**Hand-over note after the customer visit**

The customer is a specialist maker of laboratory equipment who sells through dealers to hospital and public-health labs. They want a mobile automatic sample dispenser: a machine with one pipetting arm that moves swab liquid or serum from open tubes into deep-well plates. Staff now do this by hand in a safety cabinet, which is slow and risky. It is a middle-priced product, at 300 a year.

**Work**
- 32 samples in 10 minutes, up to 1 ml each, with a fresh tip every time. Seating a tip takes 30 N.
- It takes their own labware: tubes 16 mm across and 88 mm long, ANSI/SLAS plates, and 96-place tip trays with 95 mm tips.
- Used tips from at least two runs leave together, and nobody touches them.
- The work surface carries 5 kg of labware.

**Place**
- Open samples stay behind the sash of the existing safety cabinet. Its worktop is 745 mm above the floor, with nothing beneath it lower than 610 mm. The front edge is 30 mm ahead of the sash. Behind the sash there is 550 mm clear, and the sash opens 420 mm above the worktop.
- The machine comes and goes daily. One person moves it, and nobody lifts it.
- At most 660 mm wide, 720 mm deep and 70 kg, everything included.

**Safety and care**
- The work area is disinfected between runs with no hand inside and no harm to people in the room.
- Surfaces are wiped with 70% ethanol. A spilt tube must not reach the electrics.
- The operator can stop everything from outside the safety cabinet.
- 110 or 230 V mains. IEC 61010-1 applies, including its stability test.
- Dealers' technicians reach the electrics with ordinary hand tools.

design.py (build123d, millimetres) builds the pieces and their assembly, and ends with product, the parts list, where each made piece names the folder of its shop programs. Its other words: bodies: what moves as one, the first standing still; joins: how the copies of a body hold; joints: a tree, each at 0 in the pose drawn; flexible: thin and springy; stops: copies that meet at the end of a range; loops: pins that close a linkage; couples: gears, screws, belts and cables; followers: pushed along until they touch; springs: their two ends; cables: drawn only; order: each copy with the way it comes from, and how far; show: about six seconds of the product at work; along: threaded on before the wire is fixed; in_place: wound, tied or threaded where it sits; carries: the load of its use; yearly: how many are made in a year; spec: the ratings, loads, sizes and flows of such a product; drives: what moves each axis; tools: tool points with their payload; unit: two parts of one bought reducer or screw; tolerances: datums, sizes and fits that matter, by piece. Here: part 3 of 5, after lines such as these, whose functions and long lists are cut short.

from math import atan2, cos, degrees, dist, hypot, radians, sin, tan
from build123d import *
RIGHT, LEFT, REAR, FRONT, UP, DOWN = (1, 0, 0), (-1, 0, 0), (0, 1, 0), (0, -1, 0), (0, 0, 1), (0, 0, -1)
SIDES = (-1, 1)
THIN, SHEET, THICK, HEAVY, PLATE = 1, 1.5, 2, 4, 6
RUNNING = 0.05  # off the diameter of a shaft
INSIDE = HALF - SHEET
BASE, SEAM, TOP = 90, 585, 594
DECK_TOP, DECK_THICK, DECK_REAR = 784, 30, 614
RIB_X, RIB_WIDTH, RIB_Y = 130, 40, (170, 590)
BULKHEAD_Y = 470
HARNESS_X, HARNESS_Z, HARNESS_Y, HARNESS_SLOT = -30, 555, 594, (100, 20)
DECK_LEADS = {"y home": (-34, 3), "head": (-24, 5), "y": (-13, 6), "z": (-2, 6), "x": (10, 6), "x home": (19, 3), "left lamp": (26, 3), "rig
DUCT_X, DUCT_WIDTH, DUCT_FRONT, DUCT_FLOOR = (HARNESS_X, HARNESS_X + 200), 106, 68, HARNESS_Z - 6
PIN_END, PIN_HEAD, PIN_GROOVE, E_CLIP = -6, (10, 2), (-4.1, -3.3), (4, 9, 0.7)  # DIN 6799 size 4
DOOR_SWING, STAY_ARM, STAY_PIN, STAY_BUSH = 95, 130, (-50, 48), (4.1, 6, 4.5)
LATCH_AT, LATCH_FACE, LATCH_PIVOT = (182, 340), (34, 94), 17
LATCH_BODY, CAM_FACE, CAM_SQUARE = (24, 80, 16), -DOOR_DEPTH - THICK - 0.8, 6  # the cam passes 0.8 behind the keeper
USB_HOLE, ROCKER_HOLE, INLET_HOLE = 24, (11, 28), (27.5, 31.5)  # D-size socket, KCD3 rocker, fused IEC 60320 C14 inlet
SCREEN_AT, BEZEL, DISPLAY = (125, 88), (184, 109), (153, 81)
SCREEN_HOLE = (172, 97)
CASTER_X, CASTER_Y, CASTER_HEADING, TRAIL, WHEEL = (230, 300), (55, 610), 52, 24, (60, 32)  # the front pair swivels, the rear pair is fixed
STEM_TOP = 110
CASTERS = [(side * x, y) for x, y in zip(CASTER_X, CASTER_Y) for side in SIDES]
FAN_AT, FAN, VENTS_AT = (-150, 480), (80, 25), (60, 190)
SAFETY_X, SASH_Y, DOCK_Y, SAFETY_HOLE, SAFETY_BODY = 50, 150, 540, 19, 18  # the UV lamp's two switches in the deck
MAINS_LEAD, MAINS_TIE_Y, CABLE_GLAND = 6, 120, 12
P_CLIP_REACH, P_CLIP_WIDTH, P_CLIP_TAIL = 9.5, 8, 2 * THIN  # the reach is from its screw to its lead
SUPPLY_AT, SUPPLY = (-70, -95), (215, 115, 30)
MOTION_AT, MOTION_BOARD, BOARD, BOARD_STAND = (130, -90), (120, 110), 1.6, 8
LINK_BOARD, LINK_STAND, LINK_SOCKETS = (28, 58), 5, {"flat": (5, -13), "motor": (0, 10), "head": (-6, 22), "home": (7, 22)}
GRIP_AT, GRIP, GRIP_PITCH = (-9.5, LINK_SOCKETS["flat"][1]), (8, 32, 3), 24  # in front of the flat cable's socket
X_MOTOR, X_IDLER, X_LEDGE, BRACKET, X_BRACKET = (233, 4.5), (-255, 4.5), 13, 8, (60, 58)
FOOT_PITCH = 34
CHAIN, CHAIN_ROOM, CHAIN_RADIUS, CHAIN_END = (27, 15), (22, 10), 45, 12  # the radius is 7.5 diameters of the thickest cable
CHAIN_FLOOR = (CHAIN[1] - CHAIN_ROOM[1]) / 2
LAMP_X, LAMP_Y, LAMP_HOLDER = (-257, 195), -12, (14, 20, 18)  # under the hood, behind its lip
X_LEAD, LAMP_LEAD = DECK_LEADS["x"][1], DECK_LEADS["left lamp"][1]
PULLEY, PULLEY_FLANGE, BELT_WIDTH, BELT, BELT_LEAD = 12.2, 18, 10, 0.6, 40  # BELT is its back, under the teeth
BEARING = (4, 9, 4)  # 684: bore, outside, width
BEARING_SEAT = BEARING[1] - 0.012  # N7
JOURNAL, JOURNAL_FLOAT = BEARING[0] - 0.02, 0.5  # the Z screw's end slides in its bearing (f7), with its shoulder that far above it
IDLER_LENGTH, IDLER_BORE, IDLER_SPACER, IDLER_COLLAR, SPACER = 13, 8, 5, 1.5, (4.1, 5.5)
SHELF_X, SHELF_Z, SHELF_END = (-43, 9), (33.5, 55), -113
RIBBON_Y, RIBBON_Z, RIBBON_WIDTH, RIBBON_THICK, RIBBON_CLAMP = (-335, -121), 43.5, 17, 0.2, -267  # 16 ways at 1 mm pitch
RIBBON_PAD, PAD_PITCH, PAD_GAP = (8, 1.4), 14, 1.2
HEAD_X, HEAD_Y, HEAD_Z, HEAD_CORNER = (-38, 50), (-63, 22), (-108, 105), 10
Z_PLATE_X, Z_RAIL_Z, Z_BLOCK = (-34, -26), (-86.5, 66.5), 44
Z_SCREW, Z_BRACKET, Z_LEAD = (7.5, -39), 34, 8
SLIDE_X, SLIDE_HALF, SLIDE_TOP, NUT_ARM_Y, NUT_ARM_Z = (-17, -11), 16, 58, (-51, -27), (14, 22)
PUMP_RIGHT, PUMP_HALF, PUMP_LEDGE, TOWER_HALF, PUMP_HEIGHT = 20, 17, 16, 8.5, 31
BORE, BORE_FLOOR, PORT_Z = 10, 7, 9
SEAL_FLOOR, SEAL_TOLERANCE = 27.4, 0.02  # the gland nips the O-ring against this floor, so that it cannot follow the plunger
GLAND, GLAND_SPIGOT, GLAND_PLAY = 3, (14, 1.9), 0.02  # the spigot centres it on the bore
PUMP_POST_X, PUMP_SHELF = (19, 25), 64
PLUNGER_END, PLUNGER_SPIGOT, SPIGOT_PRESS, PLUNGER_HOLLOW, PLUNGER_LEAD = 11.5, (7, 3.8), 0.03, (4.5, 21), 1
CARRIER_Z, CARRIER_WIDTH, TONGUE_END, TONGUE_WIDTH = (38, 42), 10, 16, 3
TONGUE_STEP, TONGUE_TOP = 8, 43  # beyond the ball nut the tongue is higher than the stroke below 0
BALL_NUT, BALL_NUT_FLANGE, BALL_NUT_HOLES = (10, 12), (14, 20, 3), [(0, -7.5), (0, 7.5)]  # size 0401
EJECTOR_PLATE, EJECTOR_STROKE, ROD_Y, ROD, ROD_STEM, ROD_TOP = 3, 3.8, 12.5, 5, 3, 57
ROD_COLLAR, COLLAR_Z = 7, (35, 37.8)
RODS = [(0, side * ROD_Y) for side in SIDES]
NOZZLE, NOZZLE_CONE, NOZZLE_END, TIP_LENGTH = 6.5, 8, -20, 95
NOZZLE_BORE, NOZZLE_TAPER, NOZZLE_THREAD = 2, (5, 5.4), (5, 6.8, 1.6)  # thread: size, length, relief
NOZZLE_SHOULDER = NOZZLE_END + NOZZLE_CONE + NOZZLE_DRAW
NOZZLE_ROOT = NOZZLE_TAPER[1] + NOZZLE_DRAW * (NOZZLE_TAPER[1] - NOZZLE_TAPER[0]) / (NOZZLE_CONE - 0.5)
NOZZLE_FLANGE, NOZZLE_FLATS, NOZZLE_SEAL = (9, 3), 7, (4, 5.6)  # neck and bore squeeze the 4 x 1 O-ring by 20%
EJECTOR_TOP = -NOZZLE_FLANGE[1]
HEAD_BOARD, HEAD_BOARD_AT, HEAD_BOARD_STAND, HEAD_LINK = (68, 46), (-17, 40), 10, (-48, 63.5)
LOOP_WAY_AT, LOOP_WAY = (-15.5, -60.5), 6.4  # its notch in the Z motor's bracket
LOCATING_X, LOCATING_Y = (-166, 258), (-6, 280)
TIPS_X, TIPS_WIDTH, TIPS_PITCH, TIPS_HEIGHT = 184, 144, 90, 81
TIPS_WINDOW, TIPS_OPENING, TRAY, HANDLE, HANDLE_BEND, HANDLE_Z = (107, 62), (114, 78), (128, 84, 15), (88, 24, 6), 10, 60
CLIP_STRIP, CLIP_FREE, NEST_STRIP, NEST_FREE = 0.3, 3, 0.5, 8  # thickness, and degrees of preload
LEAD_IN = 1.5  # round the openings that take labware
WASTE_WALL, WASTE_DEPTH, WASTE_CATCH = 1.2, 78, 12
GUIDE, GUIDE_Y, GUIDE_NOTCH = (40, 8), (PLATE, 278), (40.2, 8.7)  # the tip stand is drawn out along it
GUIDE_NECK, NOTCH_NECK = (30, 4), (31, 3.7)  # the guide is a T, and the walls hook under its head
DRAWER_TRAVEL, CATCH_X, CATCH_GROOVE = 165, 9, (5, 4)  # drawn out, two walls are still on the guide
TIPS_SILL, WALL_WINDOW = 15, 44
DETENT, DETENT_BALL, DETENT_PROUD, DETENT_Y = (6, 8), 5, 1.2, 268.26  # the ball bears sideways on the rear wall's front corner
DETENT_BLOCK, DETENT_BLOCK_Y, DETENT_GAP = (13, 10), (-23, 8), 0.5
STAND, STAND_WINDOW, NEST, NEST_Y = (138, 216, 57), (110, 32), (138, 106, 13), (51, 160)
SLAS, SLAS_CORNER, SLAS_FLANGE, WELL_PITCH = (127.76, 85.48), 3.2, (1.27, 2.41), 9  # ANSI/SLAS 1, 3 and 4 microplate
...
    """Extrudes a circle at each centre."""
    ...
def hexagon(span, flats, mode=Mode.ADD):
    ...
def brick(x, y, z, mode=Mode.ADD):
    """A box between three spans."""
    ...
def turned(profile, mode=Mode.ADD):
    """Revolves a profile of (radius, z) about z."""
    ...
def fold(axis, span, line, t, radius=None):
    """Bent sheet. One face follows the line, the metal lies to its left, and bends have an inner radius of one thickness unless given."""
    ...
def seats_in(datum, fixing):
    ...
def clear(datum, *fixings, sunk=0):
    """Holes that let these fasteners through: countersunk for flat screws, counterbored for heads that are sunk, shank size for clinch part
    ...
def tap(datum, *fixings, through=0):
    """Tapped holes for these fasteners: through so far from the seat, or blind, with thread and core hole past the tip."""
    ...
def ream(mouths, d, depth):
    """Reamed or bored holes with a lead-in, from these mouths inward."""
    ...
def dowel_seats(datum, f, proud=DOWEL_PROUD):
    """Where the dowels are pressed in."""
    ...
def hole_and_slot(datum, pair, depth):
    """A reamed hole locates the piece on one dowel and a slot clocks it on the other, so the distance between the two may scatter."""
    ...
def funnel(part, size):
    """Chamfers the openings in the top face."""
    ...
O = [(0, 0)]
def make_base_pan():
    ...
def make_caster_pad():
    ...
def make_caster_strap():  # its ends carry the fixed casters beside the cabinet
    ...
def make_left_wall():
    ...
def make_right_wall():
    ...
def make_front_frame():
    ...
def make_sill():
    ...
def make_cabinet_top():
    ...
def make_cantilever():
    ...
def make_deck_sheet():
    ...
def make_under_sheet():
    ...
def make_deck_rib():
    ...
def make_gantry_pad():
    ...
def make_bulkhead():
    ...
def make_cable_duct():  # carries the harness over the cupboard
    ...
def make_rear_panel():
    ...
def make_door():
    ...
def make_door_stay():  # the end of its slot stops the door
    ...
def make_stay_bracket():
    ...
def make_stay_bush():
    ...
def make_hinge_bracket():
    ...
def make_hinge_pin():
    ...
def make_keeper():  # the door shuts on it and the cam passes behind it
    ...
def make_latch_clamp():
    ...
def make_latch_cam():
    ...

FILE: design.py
def make_z_motor_bracket():
    with BuildPart() as bracket:
        brick((Z_PLATE_X[1] - Z_SCREW[0], 22), (-22, 22), (-BRACKET, 0))
        ream([Pos()], NEMA[17][2] + 0.1, BRACKET)  # NEMA 17 pilot
        rounds("z", (-BRACKET, 0), [(LOOP_WAY_AT[0] - Z_SCREW[0], LOOP_WAY_AT[1] - Z_SCREW[1])], LOOP_WAY, CUT)
        clear(Z_DRIVE, Z_MOTOR_SCREWS, sunk=4)
        tap(Z_DRIVE, Z_BRACKET_SCREWS)
        dowel_seats(Z_DRIVE, Z_BRACKET_DOWELS)
    return bracket.part


def make_z_foot():  # steadies the end of the lead screw, which is its pilot
    low, top = HEAD_Z[0] + 2, HEAD_Z[0] + 8
    with BuildPart() as foot:
        pad("z", (low, top), [(Z_PLATE_X[1], Z_SCREW[1] - 10), (Z_SCREW[0] + 9, Z_SCREW[1] - 10, 6), (Z_SCREW[0] + 9, Z_SCREW[1] + 10, 6), (Z_PLATE_X[1], Z_SCREW[1] + 10)])
        rounds("z", (low, top), [Z_SCREW], CLEARANCE[BEARING[0]], CUT)
        rounds("z", (top - BEARING[2] - JOURNAL_FLOAT, top), [Z_SCREW], 7, CUT)  # the floor shuts the bearing in, clear of its inner ring
        ream([Pos(*Z_SCREW, top)], BEARING_SEAT, BEARING[2])  # seat of the 684 bearing
        tap(HEAD, Z_FOOT_SCREWS)
    return foot.part


def make_z_slide():
    half = SLIDE_HALF
    with BuildPart() as slide:
        pad("x", SLIDE_X, [(-half, 0), (half, 0), (half, SLIDE_TOP), (-half, SLIDE_TOP), (-half, 25, 3.2), (NUT_ARM_Y[0], 25), (NUT_ARM_Y[0], 12), (-half, 12, 4)])
        clear(HEAD, Z_BLOCK_SCREWS, NUT_ARM_SCREWS, sunk=4)
        tap(HEAD, PUMP_SCREWS, through=PUMP_SCREWS.length)
        dowel_seats(HEAD, Z_FLAG, proud=5)
        dowel_seats(HEAD, PUMP_DOWELS)
    return slide.part


def make_nut_arm():
    with BuildPart() as arm:
        brick((SLIDE_X[1], Z_SCREW[0] + 9.5), NUT_ARM_Y, NUT_ARM_Z)
        ream([Pos(*Z_SCREW, NUT_ARM_Z[1])], 8.5, BRACKET)
        clear(HEAD, Z_NUT_SCREWS)
        tap(HEAD, NUT_ARM_SCREWS)
    return arm.part


def make_pump_post():  # its step stands on the pump block
    with BuildPart() as post:
        brick(PUMP_POST_X, (-SLIDE_HALF, SLIDE_HALF), (PUMP_LEDGE + 1, PUMP_SHELF))
        brick((0, PUMP_RIGHT), (-SLIDE_HALF, SLIDE_HALF), (0, PUMP_HEIGHT), CUT)
        clear(HEAD, PUMP_POST_SCREWS)
        tap(HEAD, PLUNGER_SENSOR_SCREWS, HEAD_BOARD_POSTS, through=10)
        tap(HEAD, SHELF_SCREWS)
        dowel_seats(HEAD, PLUNGER_STOP, proud=5)
    return post.part


def make_pump_shelf():
    with BuildPart() as shelf:
        brick((-SLIDE_HALF, PUMP_POST_X[1] + 1), (-SLIDE_HALF, SLIDE_HALF), (-PLATE, 0))
        ream([Pos()], NEMA[11][2] + 0.1, PLATE)  # NEMA 11 pilot
        clear(PLUNGER_DRIVE, PLUNGER_MOTOR_SCREWS, sunk=4)
        clear(PLUNGER_DRIVE, SHELF_SCREWS)
    return shelf.part

def make_pump_block():
    seal_top = PUMP_HEIGHT - GLAND_SPIGOT[1] - 0.1
    with BuildPart() as block:
        brick((SLIDE_X[1], PUMP_RIGHT), (-PUMP_HALF, PUMP_HALF), (0, PUMP_LEDGE))
        brick((SLIDE_X[1], PUMP_RIGHT), (-TOWER_HALF, TOWER_HALF), (0, PUMP_HEIGHT))
        ream([Pos(0, 0, PUMP_HEIGHT)], GLAND_SPIGOT[0], PUMP_HEIGHT - seal_top)  # takes the gland's spigot; bored in one set-up with the two below
        ream([Pos(0, 0, seal_top)], BORE + 2.4, seal_top - SEAL_FLOOR)  # squeezes the 10 x 1.5 O-ring by 18%
        ream([Pos(0, 0, SEAL_FLOOR)], BORE + 0.2, SEAL_FLOOR - BORE_FLOOR)  # the plunger runs in the gland, clear of this bore
        ream([Pos(x, y, PUMP_LEDGE) for x, y in RODS], ROD, PUMP_LEDGE)
        rounds("z", (0, BORE_FLOOR), O, NOZZLE_THREAD[0], CUT)  # M5 for the nozzle
        rounds("z", (0, NOZZLE_THREAD[2]), O, NOZZLE_SEAL[1], CUT)
        Cone(NOZZLE_SEAL[1] / 2 + 0.3, NOZZLE_SEAL[1] / 2, 0.3, align=STANDING, mode=CUT)
        for d, end in ((5, PUMP_RIGHT - 6), (4.2, PUMP_RIGHT - 10), (1.5, 0)):  # M5 port of the pressure sensor
            rounds("x", (end, PUMP_RIGHT), [(0, PORT_Z)], d, CUT)
        clear(HEAD, PUMP_SCREWS, sunk=4)
        tap(HEAD, GLAND_SCREWS, PUMP_POST_SCREWS)
        hole_and_slot(HEAD, PUMP_DOWELS, SLOT_DEPTH)
    return block.part


def make_gland():
    with BuildPart() as gland:
        slab("z", (0, GLAND), O, 20.6, 2 * TOWER_HALF, 2)
        rounds("z", (-GLAND_SPIGOT[1], 0), O, GLAND_SPIGOT[0] - GLAND_PLAY)
        ream([Pos(0, 0, GLAND), at((0, 0, -GLAND_SPIGOT[1]), DOWN)], BORE, GLAND + GLAND_SPIGOT[1])
        clear(HEAD * Pos(0, 0, PUMP_HEIGHT), GLAND_SCREWS)
    return gland.part


def make_plunger():  # 78 microlitres a millimetre; the ball screw dips into it
    r, shoulder = (BORE - RUNNING) / 2, CARRIER_Z[0] - PLUNGER_END
    spigot, top = (PLUNGER_SPIGOT[0] + SPIGOT_PRESS) / 2, shoulder + PLUNGER_SPIGOT[1]
    with BuildPart() as plunger:
        turned([(0, 0), (r - 0.4, 0), (r, 1), (r, shoulder), (spigot, shoulder), (spigot, top - 0.3), (spigot - 0.3, top), (0, top)])
        rounds("z", (top - PLUNGER_HOLLOW[1], top), O, PLUNGER_HOLLOW[0], CUT)
    return plunger.part


def make_plunger_carrier():  # slides on the stems of the ejector rods; its tongue darkens the home sensor below 0
    x, y = CARRIER_WIDTH / 2, TONGUE_WIDTH / 2
    half = [(TONGUE_END, y), (x, y, 2.5), (x, SLIDE_HALF, 3), (-x, SLIDE_HALF, 3)]
    with BuildPart() as carrier:
        pad("z", CARRIER_Z, half + [(u, -v, *radius) for u, v, *radius in half[::-1]])
        brick((TONGUE_STEP, TONGUE_END), (-y, y), (CARRIER_Z[1], TONGUE_TOP))
        ream([at((0, 0, CARRIER_Z[0]), DOWN)], PLUNGER_SPIGOT[0], HEAVY)
        ream([at((*rod, CARRIER_Z[0]), DOWN) for rod in RODS], ROD_STEM, HEAVY)
        clear(HEAD, PLUNGER_NUT_SCREWS, sunk=2)
    return carrier.part


def make_nozzle():
    nose, (d, length, relief) = NOZZLE_TAPER[0], NOZZLE_THREAD
    diameters = [(NOZZLE_BORE, NOZZLE_END), (nose - 0.6, NOZZLE_END), (nose, NOZZLE_END + 0.5), (NOZZLE_ROOT, NOZZLE_SHOULDER), (NOZZLE, NOZZLE_SHOULDER), (NOZZLE, EJECTOR_TOP), (NOZZLE_FLANGE[0], EJECTOR_TOP),
                 (NOZZLE_FLANGE[0], 0), (NOZZLE_SEAL[0], 0), (NOZZLE_SEAL[0], relief), (d, relief), (d, length - 0.6), (d - 1.2, length), (NOZZLE_BORE, length)]
    with BuildPart() as nozzle:
        turned([(diameter / 2, z) for diameter, z in diameters])
        slab("z", (EJECTOR_TOP, 0), [(0, side * (NOZZLE_FLATS / 2 + 1)) for side in SIDES], NOZZLE_FLANGE[0], 2, mode=CUT)
    return nozzle.part


def make_ejector():  # a rod on each side of the nozzle pushes it squarely
    with BuildPart() as ejector:
        slab("z", (EJECTOR_TOP - EJECTOR_PLATE, EJECTOR_TOP), O, 11, 2 * PUMP_HALF, 5.5)
        rounds("z", (NOZZLE_SHOULDER, EJECTOR_TOP), O, 9)
        Hole(NOZZLE / 2 + 0.1)
        clear(HEAD, EJECTOR_SCREWS)
    return ejector.part


def make_ejector_rod():  # the plunger's carrier presses on its collar
    r, collar, stem, (low, high) = (ROD - RUNNING) / 2, ROD_COLLAR / 2, ROD_STEM / 2 - RUNNING, COLLAR_Z
    with BuildPart() as rod:
        turned([(0, EJECTOR_TOP), (r - 0.2, EJECTOR_TOP), (r, EJECTOR_TOP + 0.5), (r, low), (collar, low), (collar, high), (stem, high), (stem, ROD_TOP - 0.3), (stem - 0.3, ROD_TOP), (0, ROD_TOP)])
        tap(HEAD * Pos(*RODS[0], 0), EJECTOR_SCREWS)
    return rod.part


def make_head_cover():
    (left, right), (front, rear) = HEAD_X, HEAD_Y
    with BuildPart() as cover:
        fold("z", HEAD_Z, [(left, front), (right, front), (right, rear), (left, rear)], THIN, HEAD_CORNER)
        clear(HEAD, *HEAD_SCREWS)
    return cover.part


def make_head_lid():
    left, right, front, rear = HEAD_X[0], HEAD_X[1] - THIN, HEAD_Y[0] + THIN, HEAD_Y[1] - THIN
    with BuildPart() as lid:
        pad("z", (-THIN, 0), [(left, front), (right, front, HEAD_CORNER), (right, rear, HEAD_CORNER), (left, rear)])
    return lid.part


# Work deck
def make_locating_plate(lead_in=LEAD_IN):
    with BuildPart() as plate:
        slab("z", (-HEAVY, 0), [(sum(LOCATING_X) / 2, sum(LOCATING_Y) / 2)], LOCATING_X[1] - LOCATING_X[0], LOCATING_Y[1] - LOCATING_Y[0], 3)
        if lead_in:  # the tip stand's walls ride up it
            pad("x", LOCATING_X, [(LOCATING_Y[0], 0), (LOCATING_Y[0] + lead_in, 0), (LOCATING_Y[0], -lead_in)], CUT)
        slab("z", (-HEAVY, 0), [DRIP_AT], DRIP[0] + 2, DRIP[1] + 2, 1, CUT)
        clear(DECK, LOCATING_SCREWS, WALL_SCREWS, GUIDE_SCREWS, DETENT_SCREWS)
        dowel_seats(DECK, RACK_PINS)
    return plate.part


def make_tip_stand_guide():  # its nose leads the stand in and stops its front wall
    (nose, end), (width, depth) = GUIDE_Y, CATCH_GROOVE
    catch = (GUIDE_PLACE.inverse() * CATCH_SCREW.seats[0]).position.Y - CATCH_SCREW.d / 2 - DRAWER_TRAVEL
    with BuildPart() as guide:
        for half, span in ((GUIDE_NECK[0] / 2, (0, GUIDE_NECK[1])), (GUIDE[0] / 2, (GUIDE_NECK[1], GUIDE[1]))):
            pad("z", span, [(3 - half, nose), (half - 3, nose), (half, nose + 9), (half, end), (-half, end), (-half, nose + 9)])
        slab("z", (GUIDE[1] - depth, GUIDE[1]), [(CATCH_X, end)], width, 2 * (end - catch), width, CUT)  # its end stops the rear wall's thumb screw
        tap(GUIDE_PLACE, GUIDE_SCREWS, through=HEAVY + GUIDE[1])
    return guide.part


def make_detent_block():
    width, height = DETENT_BLOCK
    with BuildPart() as block:
        brick((-width, 0), DETENT_BLOCK_Y, (0, height))
        ream([DETENT_BLOCK_PLACE.inverse() * DETENT_PLACE], DETENT[0] - DOWEL_PRESS, width)  # the detent is pressed in flush
        tap(DETENT_BLOCK_PLACE, DETENT_SCREWS)
    return block.part


def stand_wall(width, height):
    brick((-width / 2, width / 2), (-PLATE / 2, PLATE / 2), (0, height))


def make_tip_stand_wall():
    lip, roof = NOTCH_NECK[1], GUIDE_NOTCH[1]
    with BuildPart() as wall:
        stand_wall(TIPS_WIDTH, TIPS_HEIGHT)
        slab("y", (-PLATE, PLATE), [(0, TIPS_SILL + WALL_WINDOW / 2)], TIPS_WINDOW[0], WALL_WINDOW, 4, CUT)
        slab("y", (-PLATE, PLATE), [(0, (lip + roof) / 2)], GUIDE_NOTCH[0], roof - lip, 0.3, CUT)  # T-slot for the guide
        brick((-NOTCH_NECK[0] / 2, NOTCH_NECK[0] / 2), (-PLATE, PLATE), (0, lip), CUT)
        tap(TIP_WALLS[3], CATCH_SCREW, through=CATCH_SCREW.length)
        tap(TIP_WALLS[1], TIP_FRAME_SCREWS)
    return wall.part


def make_tip_stand_front():
    low, top = TIPS_SILL, TIPS_SILL + TIPS_WINDOW[1]
    with BuildPart() as wall:
        stand_wall(TIPS_WIDTH, TIPS_HEIGHT)
        for span in ((low, HANDLE_Z - 6), (HANDLE_Z + 6, top)):
            slab("y", (-PLATE, PLATE), [(0, sum(span) / 2)], TIPS_WINDOW[0], span[1] - span[0], 3, CUT)
        tap(TIP_WALLS[0], TIP_FRAME_SCREWS)
        clear(TIP_WALLS[0], HANDLE_SCREWS)
    return wall.part


def make_tip_stand_frame(lead_in=LEAD_IN):
    with BuildPart() as frame:
        slab("z", (-PLATE, 0), O, TIPS_WIDTH, 3 * TIPS_PITCH + PLATE + 4, 2)
        for centre, size, radius in BAY_OPENINGS:
            slab("z", (-PLATE, 0), [centre], *size, radius, CUT)
        funnel(frame, lead_in)
        clear(BAYS[1], TIP_FRAME_SCREWS)
        tap(BAYS[1], TRAY_CLIP_SCREWS)
    return frame.part


def make_handle():
    half, reach, d = HANDLE[0] / 2, HANDLE[1], HANDLE[2]
    with BuildPart() as handle:
        with BuildLine():
            FilletPolyline((-half, 0), (-half, -reach), (half, -reach), (half, 0), radius=HANDLE_BEND)
        with BuildSketch(Plane.XZ):
            with Locations((-half, 0)):
                Circle(d / 2)
        sweep()
        tap(HANDLE_PLACE, HANDLE_SCREWS)
    return handle.part


def make_clip():  # bent CLIP_FREE further than it sits
    with BuildPart() as clip:
        fold("x", (-10, 10), [(-6, 0), (7.5, 0), (15, -8.9), (20, -6)], CLIP_STRIP, 2)
        rounds("z", (0, 1), O, CLEARANCE[3], CUT)
    return clip.part


def make_nest_clip():  # its inner leg leads the plate in and presses on its flange; bent NEST_FREE further than it sits
    with BuildPart() as clip:
        fold("x", (-10, 10), [(-6, 0), (18, 0), (18, -7), (12, -7), (-5.8, -10.4), (-9.3, -8.4)], NEST_STRIP, 2)
        rounds("z", (0, 1), O, CLEARANCE[3], CUT)
    return clip.part


def make_plate_stand_end():
    with BuildPart() as wall:
        stand_wall(STAND[0], STAND[2])
        slab("y", (-PLATE, PLATE), [(0, 30)], *STAND_WINDOW, 10, CUT)
        tap(STAND_WALLS[0], WALL_SCREWS, STAND_TOP_SCREWS, STAND_SIDE_SCREWS, REAGENT_SCREWS)
    return wall.part


def make_plate_stand_top():
    with BuildPart() as top:
        slab("z", (STAND[2], STAND[2] + PLATE), [(0, STAND[1] / 2)], STAND[0], STAND[1] + 4, 2)
        slab("z", (0, TIPS_HEIGHT), [(0, y) for y in NEST_Y], 104, 62, 6, CUT)
        slab("z", (0, TIPS_HEIGHT), [(0, y - SLAS_POCKET[1] / 2 + 1) for y in NEST_Y], 24, 10, 2, CUT)  # for the tails of the clips
        clear(DECK, STAND_TOP_SCREWS)
        tap(DECK, NEST_SCREWS, through=16)
    return top.part


def make_plate_stand_side():
    height = STAND[2] + PLATE
    with BuildPart() as side:
        slab("x", (STAND[0] / 2, STAND[0] / 2 + THICK), [(STAND[1] / 2, height / 2)], STAND[1] + 4, height - 1, 1)
        clear(DECK, STAND_SIDE_SCREWS, REAGENT_SCREWS)
    return side.part


def make_plate_nest(lead_in=LEAD_IN):
    span, (relief, inset) = (0, NEST[2]), NEST_RELIEF
    with BuildPart() as nest:
        slab("z", span, O, *NEST[:2], 2)
        slab("z", span, O, *SLAS_POCKET, SLAS_CORNER, CUT)  # ANSI/SLAS 1 footprint
        funnel(nest, lead_in)
        rounds("z", span, grid((0, 0), *(size - 2 * inset for size in SLAS_POCKET)), relief, CUT)
        slab("z", span, [(0, 1 - SLAS_POCKET[1] / 2)], 28, 8.7, 3.5, CUT)  # for the clip's inner leg
        clear(NESTS[0], NEST_SCREWS, sunk=5)
        tap(NESTS[0], NEST_CLIP_SCREWS, through=10)
    return nest.part


def make_reagent_rack():
    top = REAGENT_Z[1]
    with BuildPart() as rack:
        slab("z", REAGENT_Z, [(REAGENT_X, STAND[1] / 2)], REAGENT, STAND[1] + 4, 1)
        rounds("z", (top - 24, top), REAGENT_HOLES[:4], 11, CUT)  # 2 ml centrifuge tubes
        rounds("z", (top - 24, top), REAGENT_HOLES[4:8], 13, CUT)  # 2 ml cryotubes
        rounds("z", REAGENT_Z, REAGENT_HOLES[8:], 13, CUT)  # 5 ml cryotubes
        clear(DECK, REAGENT_SCREWS, sunk=4)
    return rack.part


def make_rack_base():
    with BuildPart() as base:
        slab("z", (0, RACK_BASE), O, *RACK, 3)
        tap(RACK_PLACE, RACK_LOWER_POSTS, through=RACK_BASE)
        with Locations(*[RACK_PLACE.inverse() * seat * Pos(0, 0, -HEAVY) for seat in RACK_PINS.seats]):
            Cylinder(2.15, RACK_BASE, align=STANDING, mode=CUT)
            Cone(3.15, 2.15, 1, align=STANDING, mode=CUT)
    return base.part


def make_rack_plate():
    with BuildPart() as plate:
        slab("z", (0, SHEET), O, *RACK, 3)
        rounds("z", (0, SHEET), RACK_HOLES, TUBE[0] + 1, CUT)
        rounds("z", (0, SHEET), RACK_POSTS, CLEARANCE[3], CUT)
        with BuildSketch():  # the mat's fingers bend into these notches
            with Locations(*RACK_HOLES):
                for side in SIDES:
                    SlotOverall(2 * FINGER_ROOT + 1, FINGER + 2, rotation=45 * side)
        extrude(amount=SHEET, mode=CUT)
    return plate.part


def make_rack_mat():  # four free fingers centre each tube and hold it with under 2 N
    with BuildSketch() as opening:
        Circle(TUBE[0] / 2 + 1)
        for width, mode in ((FINGER + 2, Mode.ADD), (FINGER, CUT)):
            for side in SIDES:
                Rectangle(2 * FINGER_ROOT, width, rotation=45 * side, mode=mode)
        Circle(TUBE[0] / 2 - FINGER_GRIP)
    with BuildPart() as mat:
        slab("z", (0, THIN), O, *RACK, 3)
        rounds("z", (0, THIN), RACK_POSTS, 7, CUT)
        with BuildSketch():
            with Locations(*RACK_HOLES):
                add(opening.sketch)
        extrude(amount=THIN, mode=CUT)
    return mat.part


def make_drip_tray():
    with BuildPart() as tray:
        slab("z", (0, DRIP[2]), O, *DRIP[:2], 8)
        slab("z", (THICK, DRIP[2]), O, DRIP[0] - 5, DRIP[1] - 5, 5.5, CUT)
    return tray.part


# Bought: fasteners
def make_fastener(kind, d, length):
    r = d / 2
    with BuildPart() as fastener:
        shank = [(0, -length), (0.78 * r, -length), (r, 0.12 * d - length)] if length else []
        if kind == "Cap screw":
            head = CAP_HEAD[d] / 2
            turned([*shank, (r, 0), (head, 0), (head, 0.9 * d), (0.9 * head, d), (0, d)])
            hexagon((0.45 * d, d), KEY[d], CUT)
        elif kind == "Button screw":
            turned([*shank, (r, 0), (0.95 * d, 0), (0.95 * d, 0.08 * d), (0.86 * d, 0.22 * d), (0.4 * d, 0.55 * d), (0, 0.55 * d)])
            hexagon((0.2 * d, d), 0.62 * d, CUT)
        elif kind == "Flat screw":
            turned([*shank, (r, -0.62 * d), (1.12 * d, 0), (0, 0)])
            hexagon((-0.44 * d, 0), 0.62 * d, CUT)
        elif kind == "Thumb screw":
            turned([*shank, (r, 0), (d, 0), (d, 5), (2 * d, 5), (2 * d, 7.5), (0, 7.5)])
        elif kind == "Set screw":
            turned([*shank, (r, 0), (0, 0)])
            hexagon((-r, 0), r, CUT)
        elif kind == "Dowel":
            Cylinder(r, length, align=STANDING)
            chamfer(fastener.edges().filter_by(GeomType.CIRCLE), 0.1 * d)
        elif kind in ("Nut", "Lock nut"):
            flats, height = (NUT if kind == "Nut" else LOCK_NUT)[d]
            hexagon((0, height), flats)
            Hole(r)
        elif kind == "Washer":
            add(make_ring(*WASHER))
        elif kind == "Clinch nut":
            neck, body, height = CLINCH[d]
            turned([(r, -0.9), (neck / 2, -0.9), (neck / 2, 0), (body / 2, 0), (body / 2, height), (r, height)])
        elif kind == "Standoff":
            Cylinder(STANDOFF[d] / 2, length, align=STANDING)
            Hole(r)
        elif kind == "Stud":
            Cylinder(r, length, align=STANDING)
        elif kind == "Post":
            hexagon((0, length), NUT[d][0])
            rounds("z", (-POST_STUD, 0), O, d)
            rounds("z", (max(length - 7, 0.8), length), O, d, CUT)
        elif kind == "Bumper":
            rim = BUFFER[d] / 2
            turned([(0, -BUFFER_STUD), (r, -BUFFER_STUD), (r, 0), (rim, 0), (rim, length - 0.5), (rim - 0.5, length), (0, length)])
    return fastener.part


def fasteners(kind, d, length=None):
    """All copies of one fastener, on their seats."""
    piece = make_fastener(kind, d, length)
    return [seat * Pos(0, 0, -length if kind == "Dowel" else 0) * piece for seat in Fixing.seats_of[kind, d, length]]


def make_ring(bore, outside, height):
    with BuildPart() as ring:
        Cylinder(outside / 2, height, align=STANDING)
        Hole(bore / 2)
    return ring.part


def make_e_clip():
    with BuildPart() as clip:
        add(make_ring(*E_CLIP))
        brick((0, 5), (-1.6, 1.6), (0, 1), CUT)
    return clip.part

def make_o_ring(bore, cord):
    with BuildPart() as ring:
        Torus((bore + cord) / 2, cord / 2)
    return ring.part


# Bought: guides and drives
def make_rail(size, span):
    height, sunk = RAIL[size][::3]
    length = span[1] - span[0]
    with BuildPart() as rail:
        brick((0, length), (-size / 2, size / 2), (0, height))
        slab("x", (0, length), [(side * size / 2, height - 2.5) for side in SIDES], 2, 1.6, mode=CUT)
        with Locations(*[(x, 0, height) for x in rail_holes(size, span)]):
            CounterBoreHole(1.75, 3, sunk)
    return rail.part


def make_block(size):
    length, width, top, gap, *holes = BLOCK[size]
    height = RAIL[size][0]
    with BuildPart() as block:
        brick((-length / 2 + 6, length / 2 - 6), (-width / 2, width / 2), (gap, top))
        brick((-length / 2, length / 2), (-width / 2 + 0.5, width / 2 - 0.5), (gap, top - 0.5))
        brick((-length, length), (-size / 2 - 0.03, size / 2 + 0.03), (0, height + 0.03), CUT)
        slab("x", (-length / 2, length / 2), [(side * size / 2, height - 2.5) for side in SIDES], 1.9, 1.54)
        rounds("z", (top - BLOCK_THREAD[size], top), grid((0, 0), *holes), 3, CUT)
    return block.part


def make_motor(size):
    """The mounting face is z = 0, the shaft points down and the socket to +x."""
    square, length, pilot, holes, shaft = NEMA[size]
    with BuildPart() as motor:
        slab("z", (0, length), O, square, square)
        chamfer(motor.edges().filter_by(Axis.Z), 3 if size == 17 else 1.5)
        rounds("z", (-1.6, 0), O, pilot)
        rounds("z", (-2, 12), O, shaft + 0.06, CUT)
        if size == 23:
            slab("z", (5, length), grid((0, 0), square, square), 19, 19, 4.5, CUT)
            rounds("z", (0, 5), grid((0, 0), holes, holes), 5, CUT)
        else:
            rounds("z", (0, MOTOR_THREAD[size]), grid((0, 0), holes, holes), 3 if size == 17 else 2.5, CUT)
        slab("x", (square / 2, square / 2 + 2), [(0, SOCKET_Z[size])], 18, 8)
        slab("x", (square / 2 - 2, square / 2 + 2), [(0, SOCKET_Z[size])], 15, 5, mode=CUT)
    return motor.part


def make_motor_plug():
    with BuildPart() as plug:
        slab("x", (-2, 2), O, 15.04, 5.04)
        slab("x", (2, 5), O, 17, 7)
    return plug.part


def make_plug_hood():  # grips the cable's sheath and turns it downward
    with BuildPart() as hood:
        pad("y", (-10, 10), [(2, 5), (9, 5), (9, -14), (0.5, -14), (0.5, -4.5), (2, -4.5)])
        slab("x", (2, 5), O, 16.96, 6.96, mode=CUT)
        rounds("z", (-14, 0), [(4.8, 0)], X_LEAD, CUT)
    return hood.part


def make_shaft(size, length):
    shaft = NEMA[size][4]
    with BuildPart() as rotor:
        rounds("z", (-length, 12), O, shaft)
        brick((shaft / 2 - 0.5, shaft), (-shaft, shaft), (-length, -2), CUT)
    return rotor.part


def make_z_lead_screw():  # the motor's bearings locate it endways, and its end floats in the foot's
    ring_top, r = HEAD_Z[0] + 8 - Z_BRACKET - BRACKET, JOURNAL / 2
    end, shoulder = ring_top - BEARING[2] - 1, ring_top + JOURNAL_FLOAT
    with BuildPart() as screw:
        turned([(0, end), (r - FIT_LEAD, end), (r, end + FIT_LEAD), (r, shoulder), (2.75, shoulder), (2.75, shoulder + 1), (4, shoulder + 1), (4, -2), (2.5, -2), (2.5, 12), (0, 12)])
    return screw.part


def make_z_nut():
    with BuildPart() as nut:
        rounds("z", (0, 3.5), O, 22)
        rounds("z", (0, 10), O, 10.2)
        Hole(4.03)
        rounds("z", (0, 3.5), [(0, side * 8) for side in SIDES], 3, CUT)
    return nut.part


def make_plunger_lead_screw():
    with BuildPart() as screw:
        rounds("z", (-33, 12), O, NEMA[11][4])
    return screw.part


def make_plunger_nut():  # preloaded, without axial play
    flats, flange, thick = BALL_NUT_FLANGE
    with BuildPart() as nut:
        rounds("z", (0, thick), O, flange)
        slab("z", (0, thick), O, flats, flange + 2, mode=Mode.INTERSECT)
        rounds("z", (0, BALL_NUT[1]), O, BALL_NUT[0])
        Hole(NEMA[11][4] / 2 + 0.03)
        rounds("z", (0, thick), BALL_NUT_HOLES, 2.5, CUT)
    return nut.part


def make_pulley(size):
    tread, rim = BELT_WIDTH / 2 + 0.5, PULLEY_FLANGE / 2 - 1
    with BuildPart() as pulley:
        turned([(0, -7), (rim, -7), (rim, -tread), (PULLEY / 2, -tread), (PULLEY / 2, tread), (rim, tread), (rim, 12), (0, 12)])
        with PolarLocations(PULLEY / 2 - 0.2, 20):
            Cylinder(0.55, 2 * tread, mode=CUT)
        Hole(NEMA[size][4] / 2)
        rounds("x", (0, rim), [(0, 9)], 3, CUT)
    return pulley.part


def make_belt(centres):
    """From its pulley along +x to its idler. It is toothed, and its two ends butt in the jaw"""
    with BuildPart() as belt:
        for d, mode in ((PULLEY + 2 * BELT, Mode.ADD), (PULLEY, CUT)):
            slab("z", (-BELT_WIDTH / 2, BELT_WIDTH / 2), [(centres / 2, 0)], centres + d, d, d, mode)
    return belt.part


def make_home_sensor():
    with BuildPart() as sensor:
        slab("z", (0, 2.5), O, 24, 6, 3)
        slab("z", (0, 8), O, 13, 6)
        slab("z", (2, 8), O, 5, 6, mode=CUT)
        rounds("z", (0, 2.5), [(side * 9, 0) for side in SIDES], CLEARANCE[2.5], CUT)
    return sensor.part


def make_pressure_sensor():
    with BuildPart() as sensor:
        rounds("z", (-4, 0), O, 5)
        hexagon((0, 3), 9)
        rounds("z", (3, 10), O, 9)
    return sensor.part


# Bought: cabinet fittings and electrics
def make_caster_stem():
    with BuildPart() as stem:
        turned([(0, 64), (8, 64), (8, 66), (5, 66), (5, 73), (17, 73), (17, 76), (15, 78), (6, 78), (6, STEM_TOP), (0, STEM_TOP)])
        hexagon((78, BASE - HEAVY), 19)
    return stem.part


def make_caster_fork():
    r, half = WHEEL[0] / 2, WHEEL[1] / 2
    with BuildPart() as fork:
        pad("y", (-half - 6, half + 6), [(TRAIL - 10, r - 10, 8), (TRAIL + 12, r - 10, 8), (TRAIL + 22, 64, 6), (-10, 64), (-14, 40, 8)])
        turned([(0, 44), (15, 44), (17, 46), (17, 54), (16, 55), (18, 56), (18, 62), (17, 63), (19, 64), (19, 70), (17, 72.9), (0, 72.9)])
        rounds("y", (-half - 1, half + 1), [(TRAIL, r)], WHEEL[0] + 4, CUT)
        turned([(0, 63.9), (8.1, 63.9), (8.1, 66.1), (5.05, 66.1), (5.05, 73), (0, 73)], CUT)
        pad("y", (-13, 13), [(TRAIL + 8, 61), (TRAIL + 26, 59), (TRAIL + 41, 64, 1), (TRAIL + 40, 68, 1), (TRAIL + 24, 66), (TRAIL + 6, 69)])  # brake pedal
        rounds("y", (-WHEEL[1], WHEEL[1]), [(TRAIL, r)], 8, CUT)
    return fork.part


def make_fixed_caster_fork():  # its wheel stands right under its stem, so the load doesn't turn it
    r, inner, outer, top = WHEEL[0] / 2, WHEEL[1] / 2 + 1, WHEEL[1] / 2 + 6, BASE - HEAVY
    with BuildPart() as fork:
        fold("x", (-15, 15), [(outer, r - 10), (outer, top), (-outer, top), (-outer, r - 10)], THICK)
        for span in ((inner, outer), (-outer, -inner)):
            rounds("y", span, [(0, r)], 18)
        rounds("z", (top - THICK, STEM_TOP), O, 12)
        rounds("y", (-WHEEL[1], WHEEL[1]), [(0, r)], 8, CUT)
    return fork.part


def make_caster_axle():
    with BuildPart() as axle:
        end = WHEEL[1] / 2 + 6
        turned([(0, -end - 3), (4, -end - 3), (6, -end), (4, -end), (4, end), (6, end), (4, end + 3), (0, end + 3)])
    return axle.part


def make_caster_wheel():
    with BuildPart() as wheel:
        Cylinder(WHEEL[0] / 2, WHEEL[1])
        fillet(wheel.edges().filter_by(GeomType.CIRCLE), 4)
        Cylinder(9, WHEEL[1] + 1.8)
        Hole(4.04)
    return wheel.part


def make_latch_housing():
    with BuildPart() as housing:
        slab("z", (0, 2.5), O, *LATCH_FACE, LATCH_FACE[0])
        chamfer(housing.edges().group_by(Axis.Z)[-1], 1.5)
        slab("z", (-LATCH_BODY[2], 0), O, *LATCH_BODY[:2], LATCH_BODY[0])
        rounds("z", (-LATCH_BODY[2], 3), [(0, LATCH_PIVOT)], 8.1, CUT)
        tap(LATCH, LATCH_SCREWS)
    return housing.part


def make_latch_lever():
    with BuildPart() as lever:
        slab("z", (2.55, 5), [(0, -24)], 22, 70, 11)
        chamfer(lever.edges().group_by(Axis.Z)[-1], 1.5)
        rounds("z", (CAM_FACE, 3), O, 8)
        rounds("z", (CAM_FACE, -LATCH_BODY[2] - 0.05), O, 14)
        slab("z", (CAM_FACE - THICK + 0.2, CAM_FACE), O, CAM_SQUARE, CAM_SQUARE, 0.5)
        tap(LEVER, CAM_SCREW)
    return lever.part


def make_screen():
    with BuildPart() as screen:
        slab("z", (0, 3), O, *BEZEL, 4)
        chamfer(screen.edges().group_by(Axis.Z)[-1], 0.8)
        slab("z", (-22, 0), O, SCREEN_HOLE[0] - 1, SCREEN_HOLE[1] - 1, 2)
        slab("z", (2.4, 3), O, *DISPLAY, mode=CUT)
        add(make_screen_glass(), mode=CUT)
        with seats_in(CONSOLE * Pos(*SCREEN_AT, 0), SCREEN_SCREWS):
            with Locations((0, 0, -SHEET)):
                Cylinder(4.5, 8, align=HANGING)
        tap(CONSOLE * Pos(*SCREEN_AT, 0), SCREEN_SCREWS)
    return screen.part


def make_screen_glass():
    with BuildPart() as glass:
        slab("z", (1.2, 2.4), O, DISPLAY[0] + 8, DISPLAY[1] + 8)
    return glass.part


def make_usb_socket():
    with BuildPart() as socket:
        slab("z", (0, 2.5), O, 26, 31, 3.5)
        rounds("z", (-22, 0), O, USB_HOLE - 0.4)
        rounds("z", (1, 2.5), O, 20, CUT)
        slab("z", (-9, 1), O, 12.5, 5.1, mode=CUT)  # USB type A
        slab("z", (-9, 0.5), [(0, 1)], 11, 1.8)
        clear(USB, USB_SCREWS)
    return socket.part


def make_rocker():
    width, height = ROCKER_HOLE
    with BuildPart() as rocker:
        slab("z", (0, 2), O, width + 6, height + 4, 1)
        slab("z", (-18, 0), O, width - 0.2, height - 0.2)
        pad("x", (-5, 5), [(-11, 2), (11, 2), (11, 2.5), (0, 3), (-11, 5)])
        for side in SIDES:
            pad("x", (-3, 3), [(side * (height / 2 - 1), -SHEET), (side * (height / 2 + 0.5), -SHEET), (side * (height / 2 - 1), -9)])
        slab("z", (-26, -18), [(0, side * 7) for side in SIDES], 6.3, 0.8)
    return rocker.part


def make_inlet():
    width, height = INLET_HOLE
    with BuildPart() as inlet:
        pad("z", (0, 3), [(29, 0, 6), (14, 19, 3), (-14, 19, 3), (-29, 0, 6), (-14, -19, 3), (14, -19, 3)])
        slab("z", (-28, 0), O, width - 0.4, height - 0.4, 2)
        pad("z", (-13, 3), [(-12, -3), (12, -3), (12, 8), (7, 13), (-7, 13), (-12, 8)], CUT)
        slab("z", (-13, 0), [(-7, 3), (0, 7), (7, 3)], 2, 4)
        slab("z", (2, 3), [(0, -10)], 22, 8, 1, CUT)  # fuse drawer
        slab("z", (-36, -28), [(-8, 0), (0, 8), (8, 0)], 0.8, 6.3)
        clear(INLET, INLET_SCREWS)
    return inlet.part


def make_stop_button():
    with BuildPart() as button:
        turned([(0, -18), (8, -18), (8, 0), (10, 0), (10, 2), (6, 2), (6, 6), (12, 7), (12, 12), (7, 14.5), (0, 15)])
    return button.part


def make_interlock_socket():
    with BuildPart() as socket:
        turned([(0, -12), (4, -12), (4, 0), (5.5, 0), (5.5, 2), (2.8, 2), (2.8, -7), (0, -7)])
    return socket.part


def make_safety_switch():
    r = SAFETY_HOLE / 2
    with BuildPart() as switch:
        turned([(0, -SAFETY_BODY), (r - 0.1, -SAFETY_BODY), (r - 0.1, 0), (r + 2, 0), (r + 1.5, 1), (0, 1)])
        for side in SIDES:
            pad("x", (-2, 2), [(side * (r - 1), -SHEET), (side * (r + 0.4), -SHEET), (side * (r - 1), -9)])
    return switch.part


def make_cable_gland():
    r, bore = CABLE_GLAND / 2, MAINS_LEAD / 2
    with BuildPart() as gland:
        turned([(0, -8), (r, -8), (r, 5.5), (8.4, 5.5), (8.4, 16), (r, 22), (0, 22)])
        hexagon((0, 3.5), 15)
        Hole(bore)
    return gland.part


def make_supply():
    length, width, height = SUPPLY
    with BuildPart() as supply:
        slab("z", (0, height), O, length, width)
        brick((-length / 2, -length / 2 + 14), (-width / 2 + 8, width / 2 - 8), (16, height), CUT)
        slab("z", (16, 24), grid((-length / 2 + 7, 0), 0, 9.5, 1, 10), 12, 1.2)
        slab("z", (height - 1, height), grid((10, 0), 8, 0, 20, 1), 3, 90, 1.5, CUT)
        tap(ELECTRICS * Pos(*SUPPLY_AT, 0), SUPPLY_SCREWS)
    return supply.part


def make_cased_unit(size):
    """A driver or the ballast: a case on a foot plate, with a terminal strip along one side"""
    width, length, height = size
    with BuildPart() as unit:
        slab("z", (0, 3), O, width, length, 2)
        slab("z", (3, height), O, width, 98)
        brick((width / 2 - 10, width / 2), (-45, 45), (height - 10, height), CUT)
        rounds("z", (0, 3), [(0, side * 54) for side in SIDES], CLEARANCE[4], CUT)
    return unit.part


def make_fan():
    size, depth = FAN
    with BuildPart() as fan:
        slab("z", (0, depth), O, size, size, 4)
        Hole(size / 2 - 2)
        rounds("z", (0, depth - 2), O, 32)
        with Locations((0, 0, depth / 2)):
            with PolarLocations(26, 7):
                Box(22, 20, 1.2, rotation=(40, 0, 0))
        with PolarLocations(27, 4):
            Box(24, 3, 2, align=STANDING)
        tap(FAN_PLACE, FAN_SCREWS)
    return fan.part


def make_earth_lug():
    with BuildPart() as lug:
        slab("z", (0, THIN), [(0, 6)], 9, 21, 4.5)
        Hole(2.15)
    return lug.part


def make_grommet(hole, wall):
    """Edging for a slot in a wall that lies from z = 0 down."""
    with BuildPart() as grommet:
        slab("z", (-wall, 0), O, *hole, 5)
        for span in ((0, 1), (-wall - 1, -wall)):
            slab("z", span, O, hole[0] + 3, hole[1] + 3, 6.5)
        slab("z", (-wall - 1, 1), O, hole[0] - 3, hole[1] - 3, 3.5, CUT)
    return grommet.part


def make_deck_grommet():  # split; it stands above a spill and closes round each lead
    length, width = HARNESS_SLOT
    with BuildPart() as grommet:
        add(make_grommet(HARNESS_SLOT, SHEET))
        slab("z", (0, 12), O, length + 3, width + 3, 6.5)
        slab("z", (0, 6), O, length - 3, width - 3, 3.5, CUT)
        for lane, d in DECK_LEADS.values():
            rounds("z", (6, 12), [(lane, 0)], d, CUT)
    return grommet.part


def make_blind_grommet(hole, barb):
    r = hole / 2
    with BuildPart() as grommet:
        turned([(0, 0), (r - 2, 0), (r - 2, -SHEET - 2), (r - 0.5, -SHEET - 2), (r + barb, -SHEET), (r, -SHEET), (r, 0), (r + 2, 0), (r + 1.5, 1.2), (0, 1.2)])
    return grommet.part


def make_chain_end():  # the cables are tied to its tongue
    (width, height), half = CHAIN, CHAIN_END / 2
    with BuildPart() as end:
        slab("z", (0, height), O, CHAIN_END, width)
        slab("z", (CHAIN_FLOOR, height), O, CHAIN_END, CHAIN_ROOM[0], mode=CUT)
        slab("z", (0, CHAIN_FLOOR), [(-half, 0)], 14, CHAIN_ROOM[0])
        clear(CHAIN_ENDS[0], CHAIN_SCREWS)
    return end.part


def make_duct_edging():
    half = HARNESS_SLOT[0] / 2
    with BuildPart() as edging:
        slab("x", (-half, half), [(2, THIN / 2)], 8, THIN + 2, 1)
        brick((-half, half), (0, 8), (0, THIN), CUT)
    return edging.part


def make_cable_tie(width, height):  # round the cables and the sheet that they lie on
    with BuildPart() as tie:
        slab("x", (-2.4, 2.4), [(0, height / 2)], width + 2.4, height + 2, 1)
        slab("x", (-2.4, 2.4), [(0, height / 2)], width + 0.4, height, mode=CUT)
        slab("z", (height + 1, height + 4), O, 7, 6, 1)
    return tie.part


def make_p_clip(lead):
    span, eye = (-P_CLIP_WIDTH / 2, P_CLIP_WIDTH / 2), [(0, THIN + lead / 2)]
    with BuildPart() as clip:
        brick((0, P_CLIP_REACH + P_CLIP_WIDTH / 2), span, (0, P_CLIP_TAIL))
        rounds("y", span, eye, lead + 2 * THIN)
        rounds("y", span, eye, lead, CUT)
        rounds("z", (0, P_CLIP_TAIL), [(P_CLIP_REACH, 0)], CLEARANCE[3], CUT)
    return clip.part


def make_lamp_holder():  # the tube's pins go in from below and lock with a quarter turn
    width, depth, height = LAMP_HOLDER
    with BuildPart() as holder:
        slab("z", (-height, 0), O, width, depth, 2)
        rounds("x", (-width, width), [(0, -height / 2)], 6, CUT)
        tap(LAMP_ENDS[0], LAMP_HOLDER_SCREWS)
    return holder.part


def make_lamp():
    length = LAMP_X[1] - LAMP_X[0]
    with BuildPart() as lamp:
        rounds("x", (7, length - 7), O, 15)
        rounds("x", (0, length), O, 6)
    return lamp.part


def make_ribbon():
    """The flex cable along the arm's lid. Behind its clamp it rolls off the lid as the head comes forward"""
    with BuildPart() as ribbon:
        brick((0, RIBBON_THICK), RIBBON_Y, (-RIBBON_WIDTH / 2, RIBBON_WIDTH / 2))
    return ribbon.part


def make_ribbon_pad():
    (d, height), r = RIBBON_PAD, CLEARANCE[3] / 2
    with BuildPart() as rubber:
        turned([(0, -height), (d / 2, -height), (d / 2, 0), (r, 0), (r, THIN), (r + 0.8, THIN), (r - 0.4, THIN + 1.2), (0, THIN + 1.2)])
    return rubber.part


def make_ribbon_grip():  # its screws straddle the cable
    with BuildPart() as grip:
        slab("z", (0, GRIP[2]), O, *GRIP[:2], 2)
        slab("z", (0, RIBBON_THICK), O, GRIP[0], RIBBON_WIDTH + 1, mode=CUT)
        rounds("z", (0, GRIP[2]), grid((0, 0), 0, GRIP_PITCH, 1), CLEARANCE[3], CUT)
    return grip.part


def make_detent():
    with BuildPart() as sleeve:
        rounds("z", (-DETENT[1], 0), O, DETENT[0])
        rounds("z", (0.5 - DETENT[1], 0), O, DETENT_BALL + 0.06, CUT)
    return sleeve.part


def make_detent_ball():
    with BuildPart() as ball:
        Sphere(DETENT_BALL / 2)
    return ball.part


# Bought: labware
def make_tip(barrel=TIP_LENGTH / 2, waist=2.9):
    """Its mouth is z = 0 and grips the nozzle's cone; in a tray it hangs by its collar. Both sizes reach the bottom of every tube."""
    with BuildPart() as tip:
        turned([(2.68, 0), (2.48, 0.5 - NOZZLE_CONE), (waist - 0.5, -barrel), (0.3, -TIP_LENGTH), (0.7, -TIP_LENGTH), (waist, -barrel), (3.2, -4), (3.9, -4), (3.9, 0)])
    return tip.part


def make_tip_tray():
    with BuildPart() as tray:
        slab("z", (0, TRAY[2]), O, *TRAY[:2], 3)
        slab("z", (-3, 0), O, TIPS_OPENING[0] - 0.4, TIPS_OPENING[1] - 0.4, 3)
        slab("z", (-3, TRAY[2] - 2), O, TIPS_OPENING[0] - 3, TIPS_OPENING[1] - 3, 2, CUT)
        rounds("z", (0, TRAY[2]), WELLS, 6.6, CUT)
        slab("z", (-2, -0.5), O, WASTE_CATCH + 2, TRAY[1], mode=CUT)  # for the catches of a box
    return tray.part


def make_waste_box():
    """A closed tub that hangs in the stand's first bay. The robot sets used tips into the tray that is snapped on it, and the two are lifted out together."""
    length, width = TIPS_OPENING
    with BuildPart() as box:
        slab("z", (0, THIN), O, *TRAY[:2], 3)
        slab("z", (-WASTE_DEPTH, 0), O, length + 2 * WASTE_WALL, width + 2 * WASTE_WALL, 3 + WASTE_WALL)
        slab("z", (WASTE_WALL - WASTE_DEPTH, THIN), O, length, width, 3, CUT)
        for side in SIDES:
            pad("x", (-WASTE_CATCH / 2, WASTE_CATCH / 2), [(side * width / 2, THIN - 2), (side * (width / 2 - 0.7), THIN - 2), (side * width / 2, THIN - 0.6)])
    return box.part


def make_well_plate():
    with BuildPart() as plate:
        slab("z", (0, SLAS_FLANGE[1]), O, *SLAS, SLAS_CORNER)
        slab("z", (0, 41), O, *(size - 2 * SLAS_FLANGE[0] for size in SLAS), 2)
        slab("z", (3, 41), WELLS, 8, 8, mode=CUT)
    return plate.part


def make_tube(d, length):
    with BuildPart() as tube:
        turned([(0, 0), (d / 2 - 3, 0), (d / 2, 5), (d / 2, length), (d / 2 - 0.8, length), (d / 2 - 0.8, 5.2), (d / 2 - 3.4, 1), (0, 1)])
    return tube.part


def make_sample():
    r = TUBE[0] / 2
    with BuildPart() as sample:
        turned([(0, 1), (r - 3.5, 1), (r - 0.9, 5.2), (r - 0.9, 52), (0, 52)])
    return sample.part


# Circuit boards
def make_motion_board():
    with BuildPart() as board:
        slab("z", (0, BOARD), O, *MOTION_BOARD)
        rounds("z", (0, BOARD), board_holes(MOTION, MOTION_SCREWS), 3.2, CUT)
    return board.part


def make_head_board():
    with BuildPart() as board:
        slab("z", (0, BOARD), O, *HEAD_BOARD)
        rounds("z", (0, BOARD), board_holes(HEAD_BOARD_PLACE, HEAD_BOARD_SCREWS, MOVING_GRIP_SCREW), 3.2, CUT)
    return board.part


def make_link_board():
    with BuildPart() as board:
        slab("z", (0, BOARD), O, *LINK_BOARD)
        rounds("z", (0, BOARD), board_holes(LINKS[0], ARM_LINK_SCREWS), 3.2, CUT)
    return board.part


def make_head_link_board():
    """It stands upside down against the arm's link board, so its flat cable socket has the ways in reverse: way 1 there is way 16 here."""
    with BuildPart() as board:
        slab("z", (0, BOARD), O, *LINK_BOARD)
        rounds("z", (0, BOARD), board_holes(LINKS[1], HEAD_LINK_SCREWS), 3.2, CUT)
    return board.part


def board_holes(place, *fixings):
    return [tuple(round(v, 3) for v in (place.inverse() * seat).position)[:2] for screws in fixings for seat in screws.seats]


# Where the rest stands
Z_NUT, PLUNGER_NUT = HEAD * Pos(*Z_SCREW, NUT_ARM_Z[1]), HEAD * Pos(0, 0, CARRIER_Z[1])
PLUGS = [drive * Pos(NEMA[size][0] / 2, 0, SOCKET_Z[size]) for drive, size in ((X_STATOR, 23), (Y_DRIVE, 17), (Z_DRIVE, 17), (PLUNGER_DRIVE, 11))]
BEARINGS = [*(idler * Pos(0, 0, z) for idler in IDLERS for z in (-IDLER_LENGTH / 2, IDLER_LENGTH / 2 - BEARING[2])), HEAD * Pos(*Z_SCREW, HEAD_Z[0] + 8 - BEARING[2])]
AXLES = [caster * at((trail, 0, WHEEL[0] / 2), REAR) for caster, trail in zip(CASTER_PLACES, (TRAIL, TRAIL, 0, 0))]
PRESSURE = HEAD * at((PUMP_RIGHT, 0, PORT_Z), RIGHT)
RIBBON = ARM * Pos(SHELF_X[1], 0, RIBBON_Z)
BALL = DETENT_PLACE * Pos(0, 0, DETENT_PROUD - DETENT_BALL / 2)
WELL_PLATE = NESTS[1] * Pos(0, (SLAS_POCKET[1] - SLAS[1]) / 2, 0)  # the clip holds it against the rear wall
MOUNTED_TIP = HEAD * Pos(0, 0, NOZZLE_END + NOZZLE_CONE)
TUBES = [RACK_PLACE * Pos(x, y, RACK_BASE) for x, y in RACK_HOLES]
USED_TIPS, SMALL_TIPS, LARGE_TIPS = ([tray * Pos(x, y, TRAY[2] + 4) for x, y in wells] for tray, wells in zip(TRAYS, (WELLS[:24], WELLS[:12] + WELLS[23:60:12], WELLS[:10] + WELLS[47:48])))
CRYOTUBES = [DECK * Pos(x, y, REAGENT_Z[1] - 24) for x, y in REAGENT_HOLES[4:6]]
THIN_GROMMETS = [at((x, BULKHEAD_Y + THIN, HARNESS_Z), REAR) for x in DUCT_X]

if __name__ == "__main__":

    def each(piece, places):
        return [place * piece for place in places]

    tip, tray, stepper = make_tip(), make_tip_tray(), make_motor(17)
    assembly = Compound(children=[
        FLOOR * make_base_pan(),  # Base pan-1
        *each(make_caster_pad(), [Pos(x, y, BASE) for x, y in CASTERS[:2]]),  # Caster pad
        Pos(0, CASTER_Y[1], BASE) * make_caster_strap(),  # Caster strap-1
        FLOOR * make_left_wall(),  # Left wall-1
        FLOOR * make_right_wall(),  # Right wall-1
        FLOOR * make_front_frame(),  # Front frame-1
        FLOOR * make_sill(),  # Sill-1
        FLOOR * make_cabinet_top(),  # Cabinet top-1
        *each(make_cantilever(), [Pos(side * (INSIDE - HEAVY / 2), 0, 0) for side in SIDES]),  # Cantilever
        FLOOR * make_deck_sheet(),  # Deck sheet-1
        FLOOR * make_under_sheet(),  # Under sheet-1
        *each(make_deck_rib(), [Pos(side * RIB_X, RIB_Y[0], DECK_TOP - SHEET) for side in SIDES]),  # Deck rib
        *each(make_gantry_pad(), [UPRIGHTS[0] * Location((0, FOOT_PITCH, 0), 180), UPRIGHTS[1]]),  # Gantry pad
        FLOOR * make_bulkhead(),  # Bulkhead-1
        *each(make_cable_duct(), [Pos(x, 0, 0) for x in DUCT_X]),  # Cable duct
        *each(make_duct_edging(), [Pos(x, DUCT_FRONT, DUCT_FLOOR) for x in DUCT_X]),  # Duct edging
        FLOOR * make_rear_panel(),  # Rear panel-1
        FLOOR * make_door(),  # Door-1
        *each(make_hinge_bracket(), HINGES),  # Hinge bracket
        *each(make_hinge_pin(), HINGES),  # Hinge pin
        *each(make_ring(*THRUST_WASHER), [HINGES[0] * Pos(0, 0, -THIN), *(end * Pos(0, 0, z) for z in (0, STAY_BUSH[2] - THRUST_WASHER[2]) for end in STAY_ENDS)]),  # Thrust washer
        STAY * make_door_stay(),  # Door stay-1
        STAY_ENDS[1] * make_stay_bracket(),  # Stay bracket-1
        *each(make_stay_bush(), STAY_ENDS),  # Stay bush
        *each(make_e_clip(), [hinge * Location((0, 0, (sum(PIN_GROOVE) - E_CLIP[2]) / 2), -90) for hinge in HINGES]),  # E-clip
        Pos(INSIDE, 0, LEVER.position.Z) * make_keeper(),  # Keeper-1
        LATCH * make_latch_housing(),  # Latch housing-1
        LEVER * make_latch_lever(),  # Latch lever-1
        LEVER * make_latch_cam(),  # Latch cam-1
        LATCH * make_latch_clamp(),  # Latch clamp-1
        *each(make_caster_stem(), CASTER_PLACES[:2]),  # Caster stem
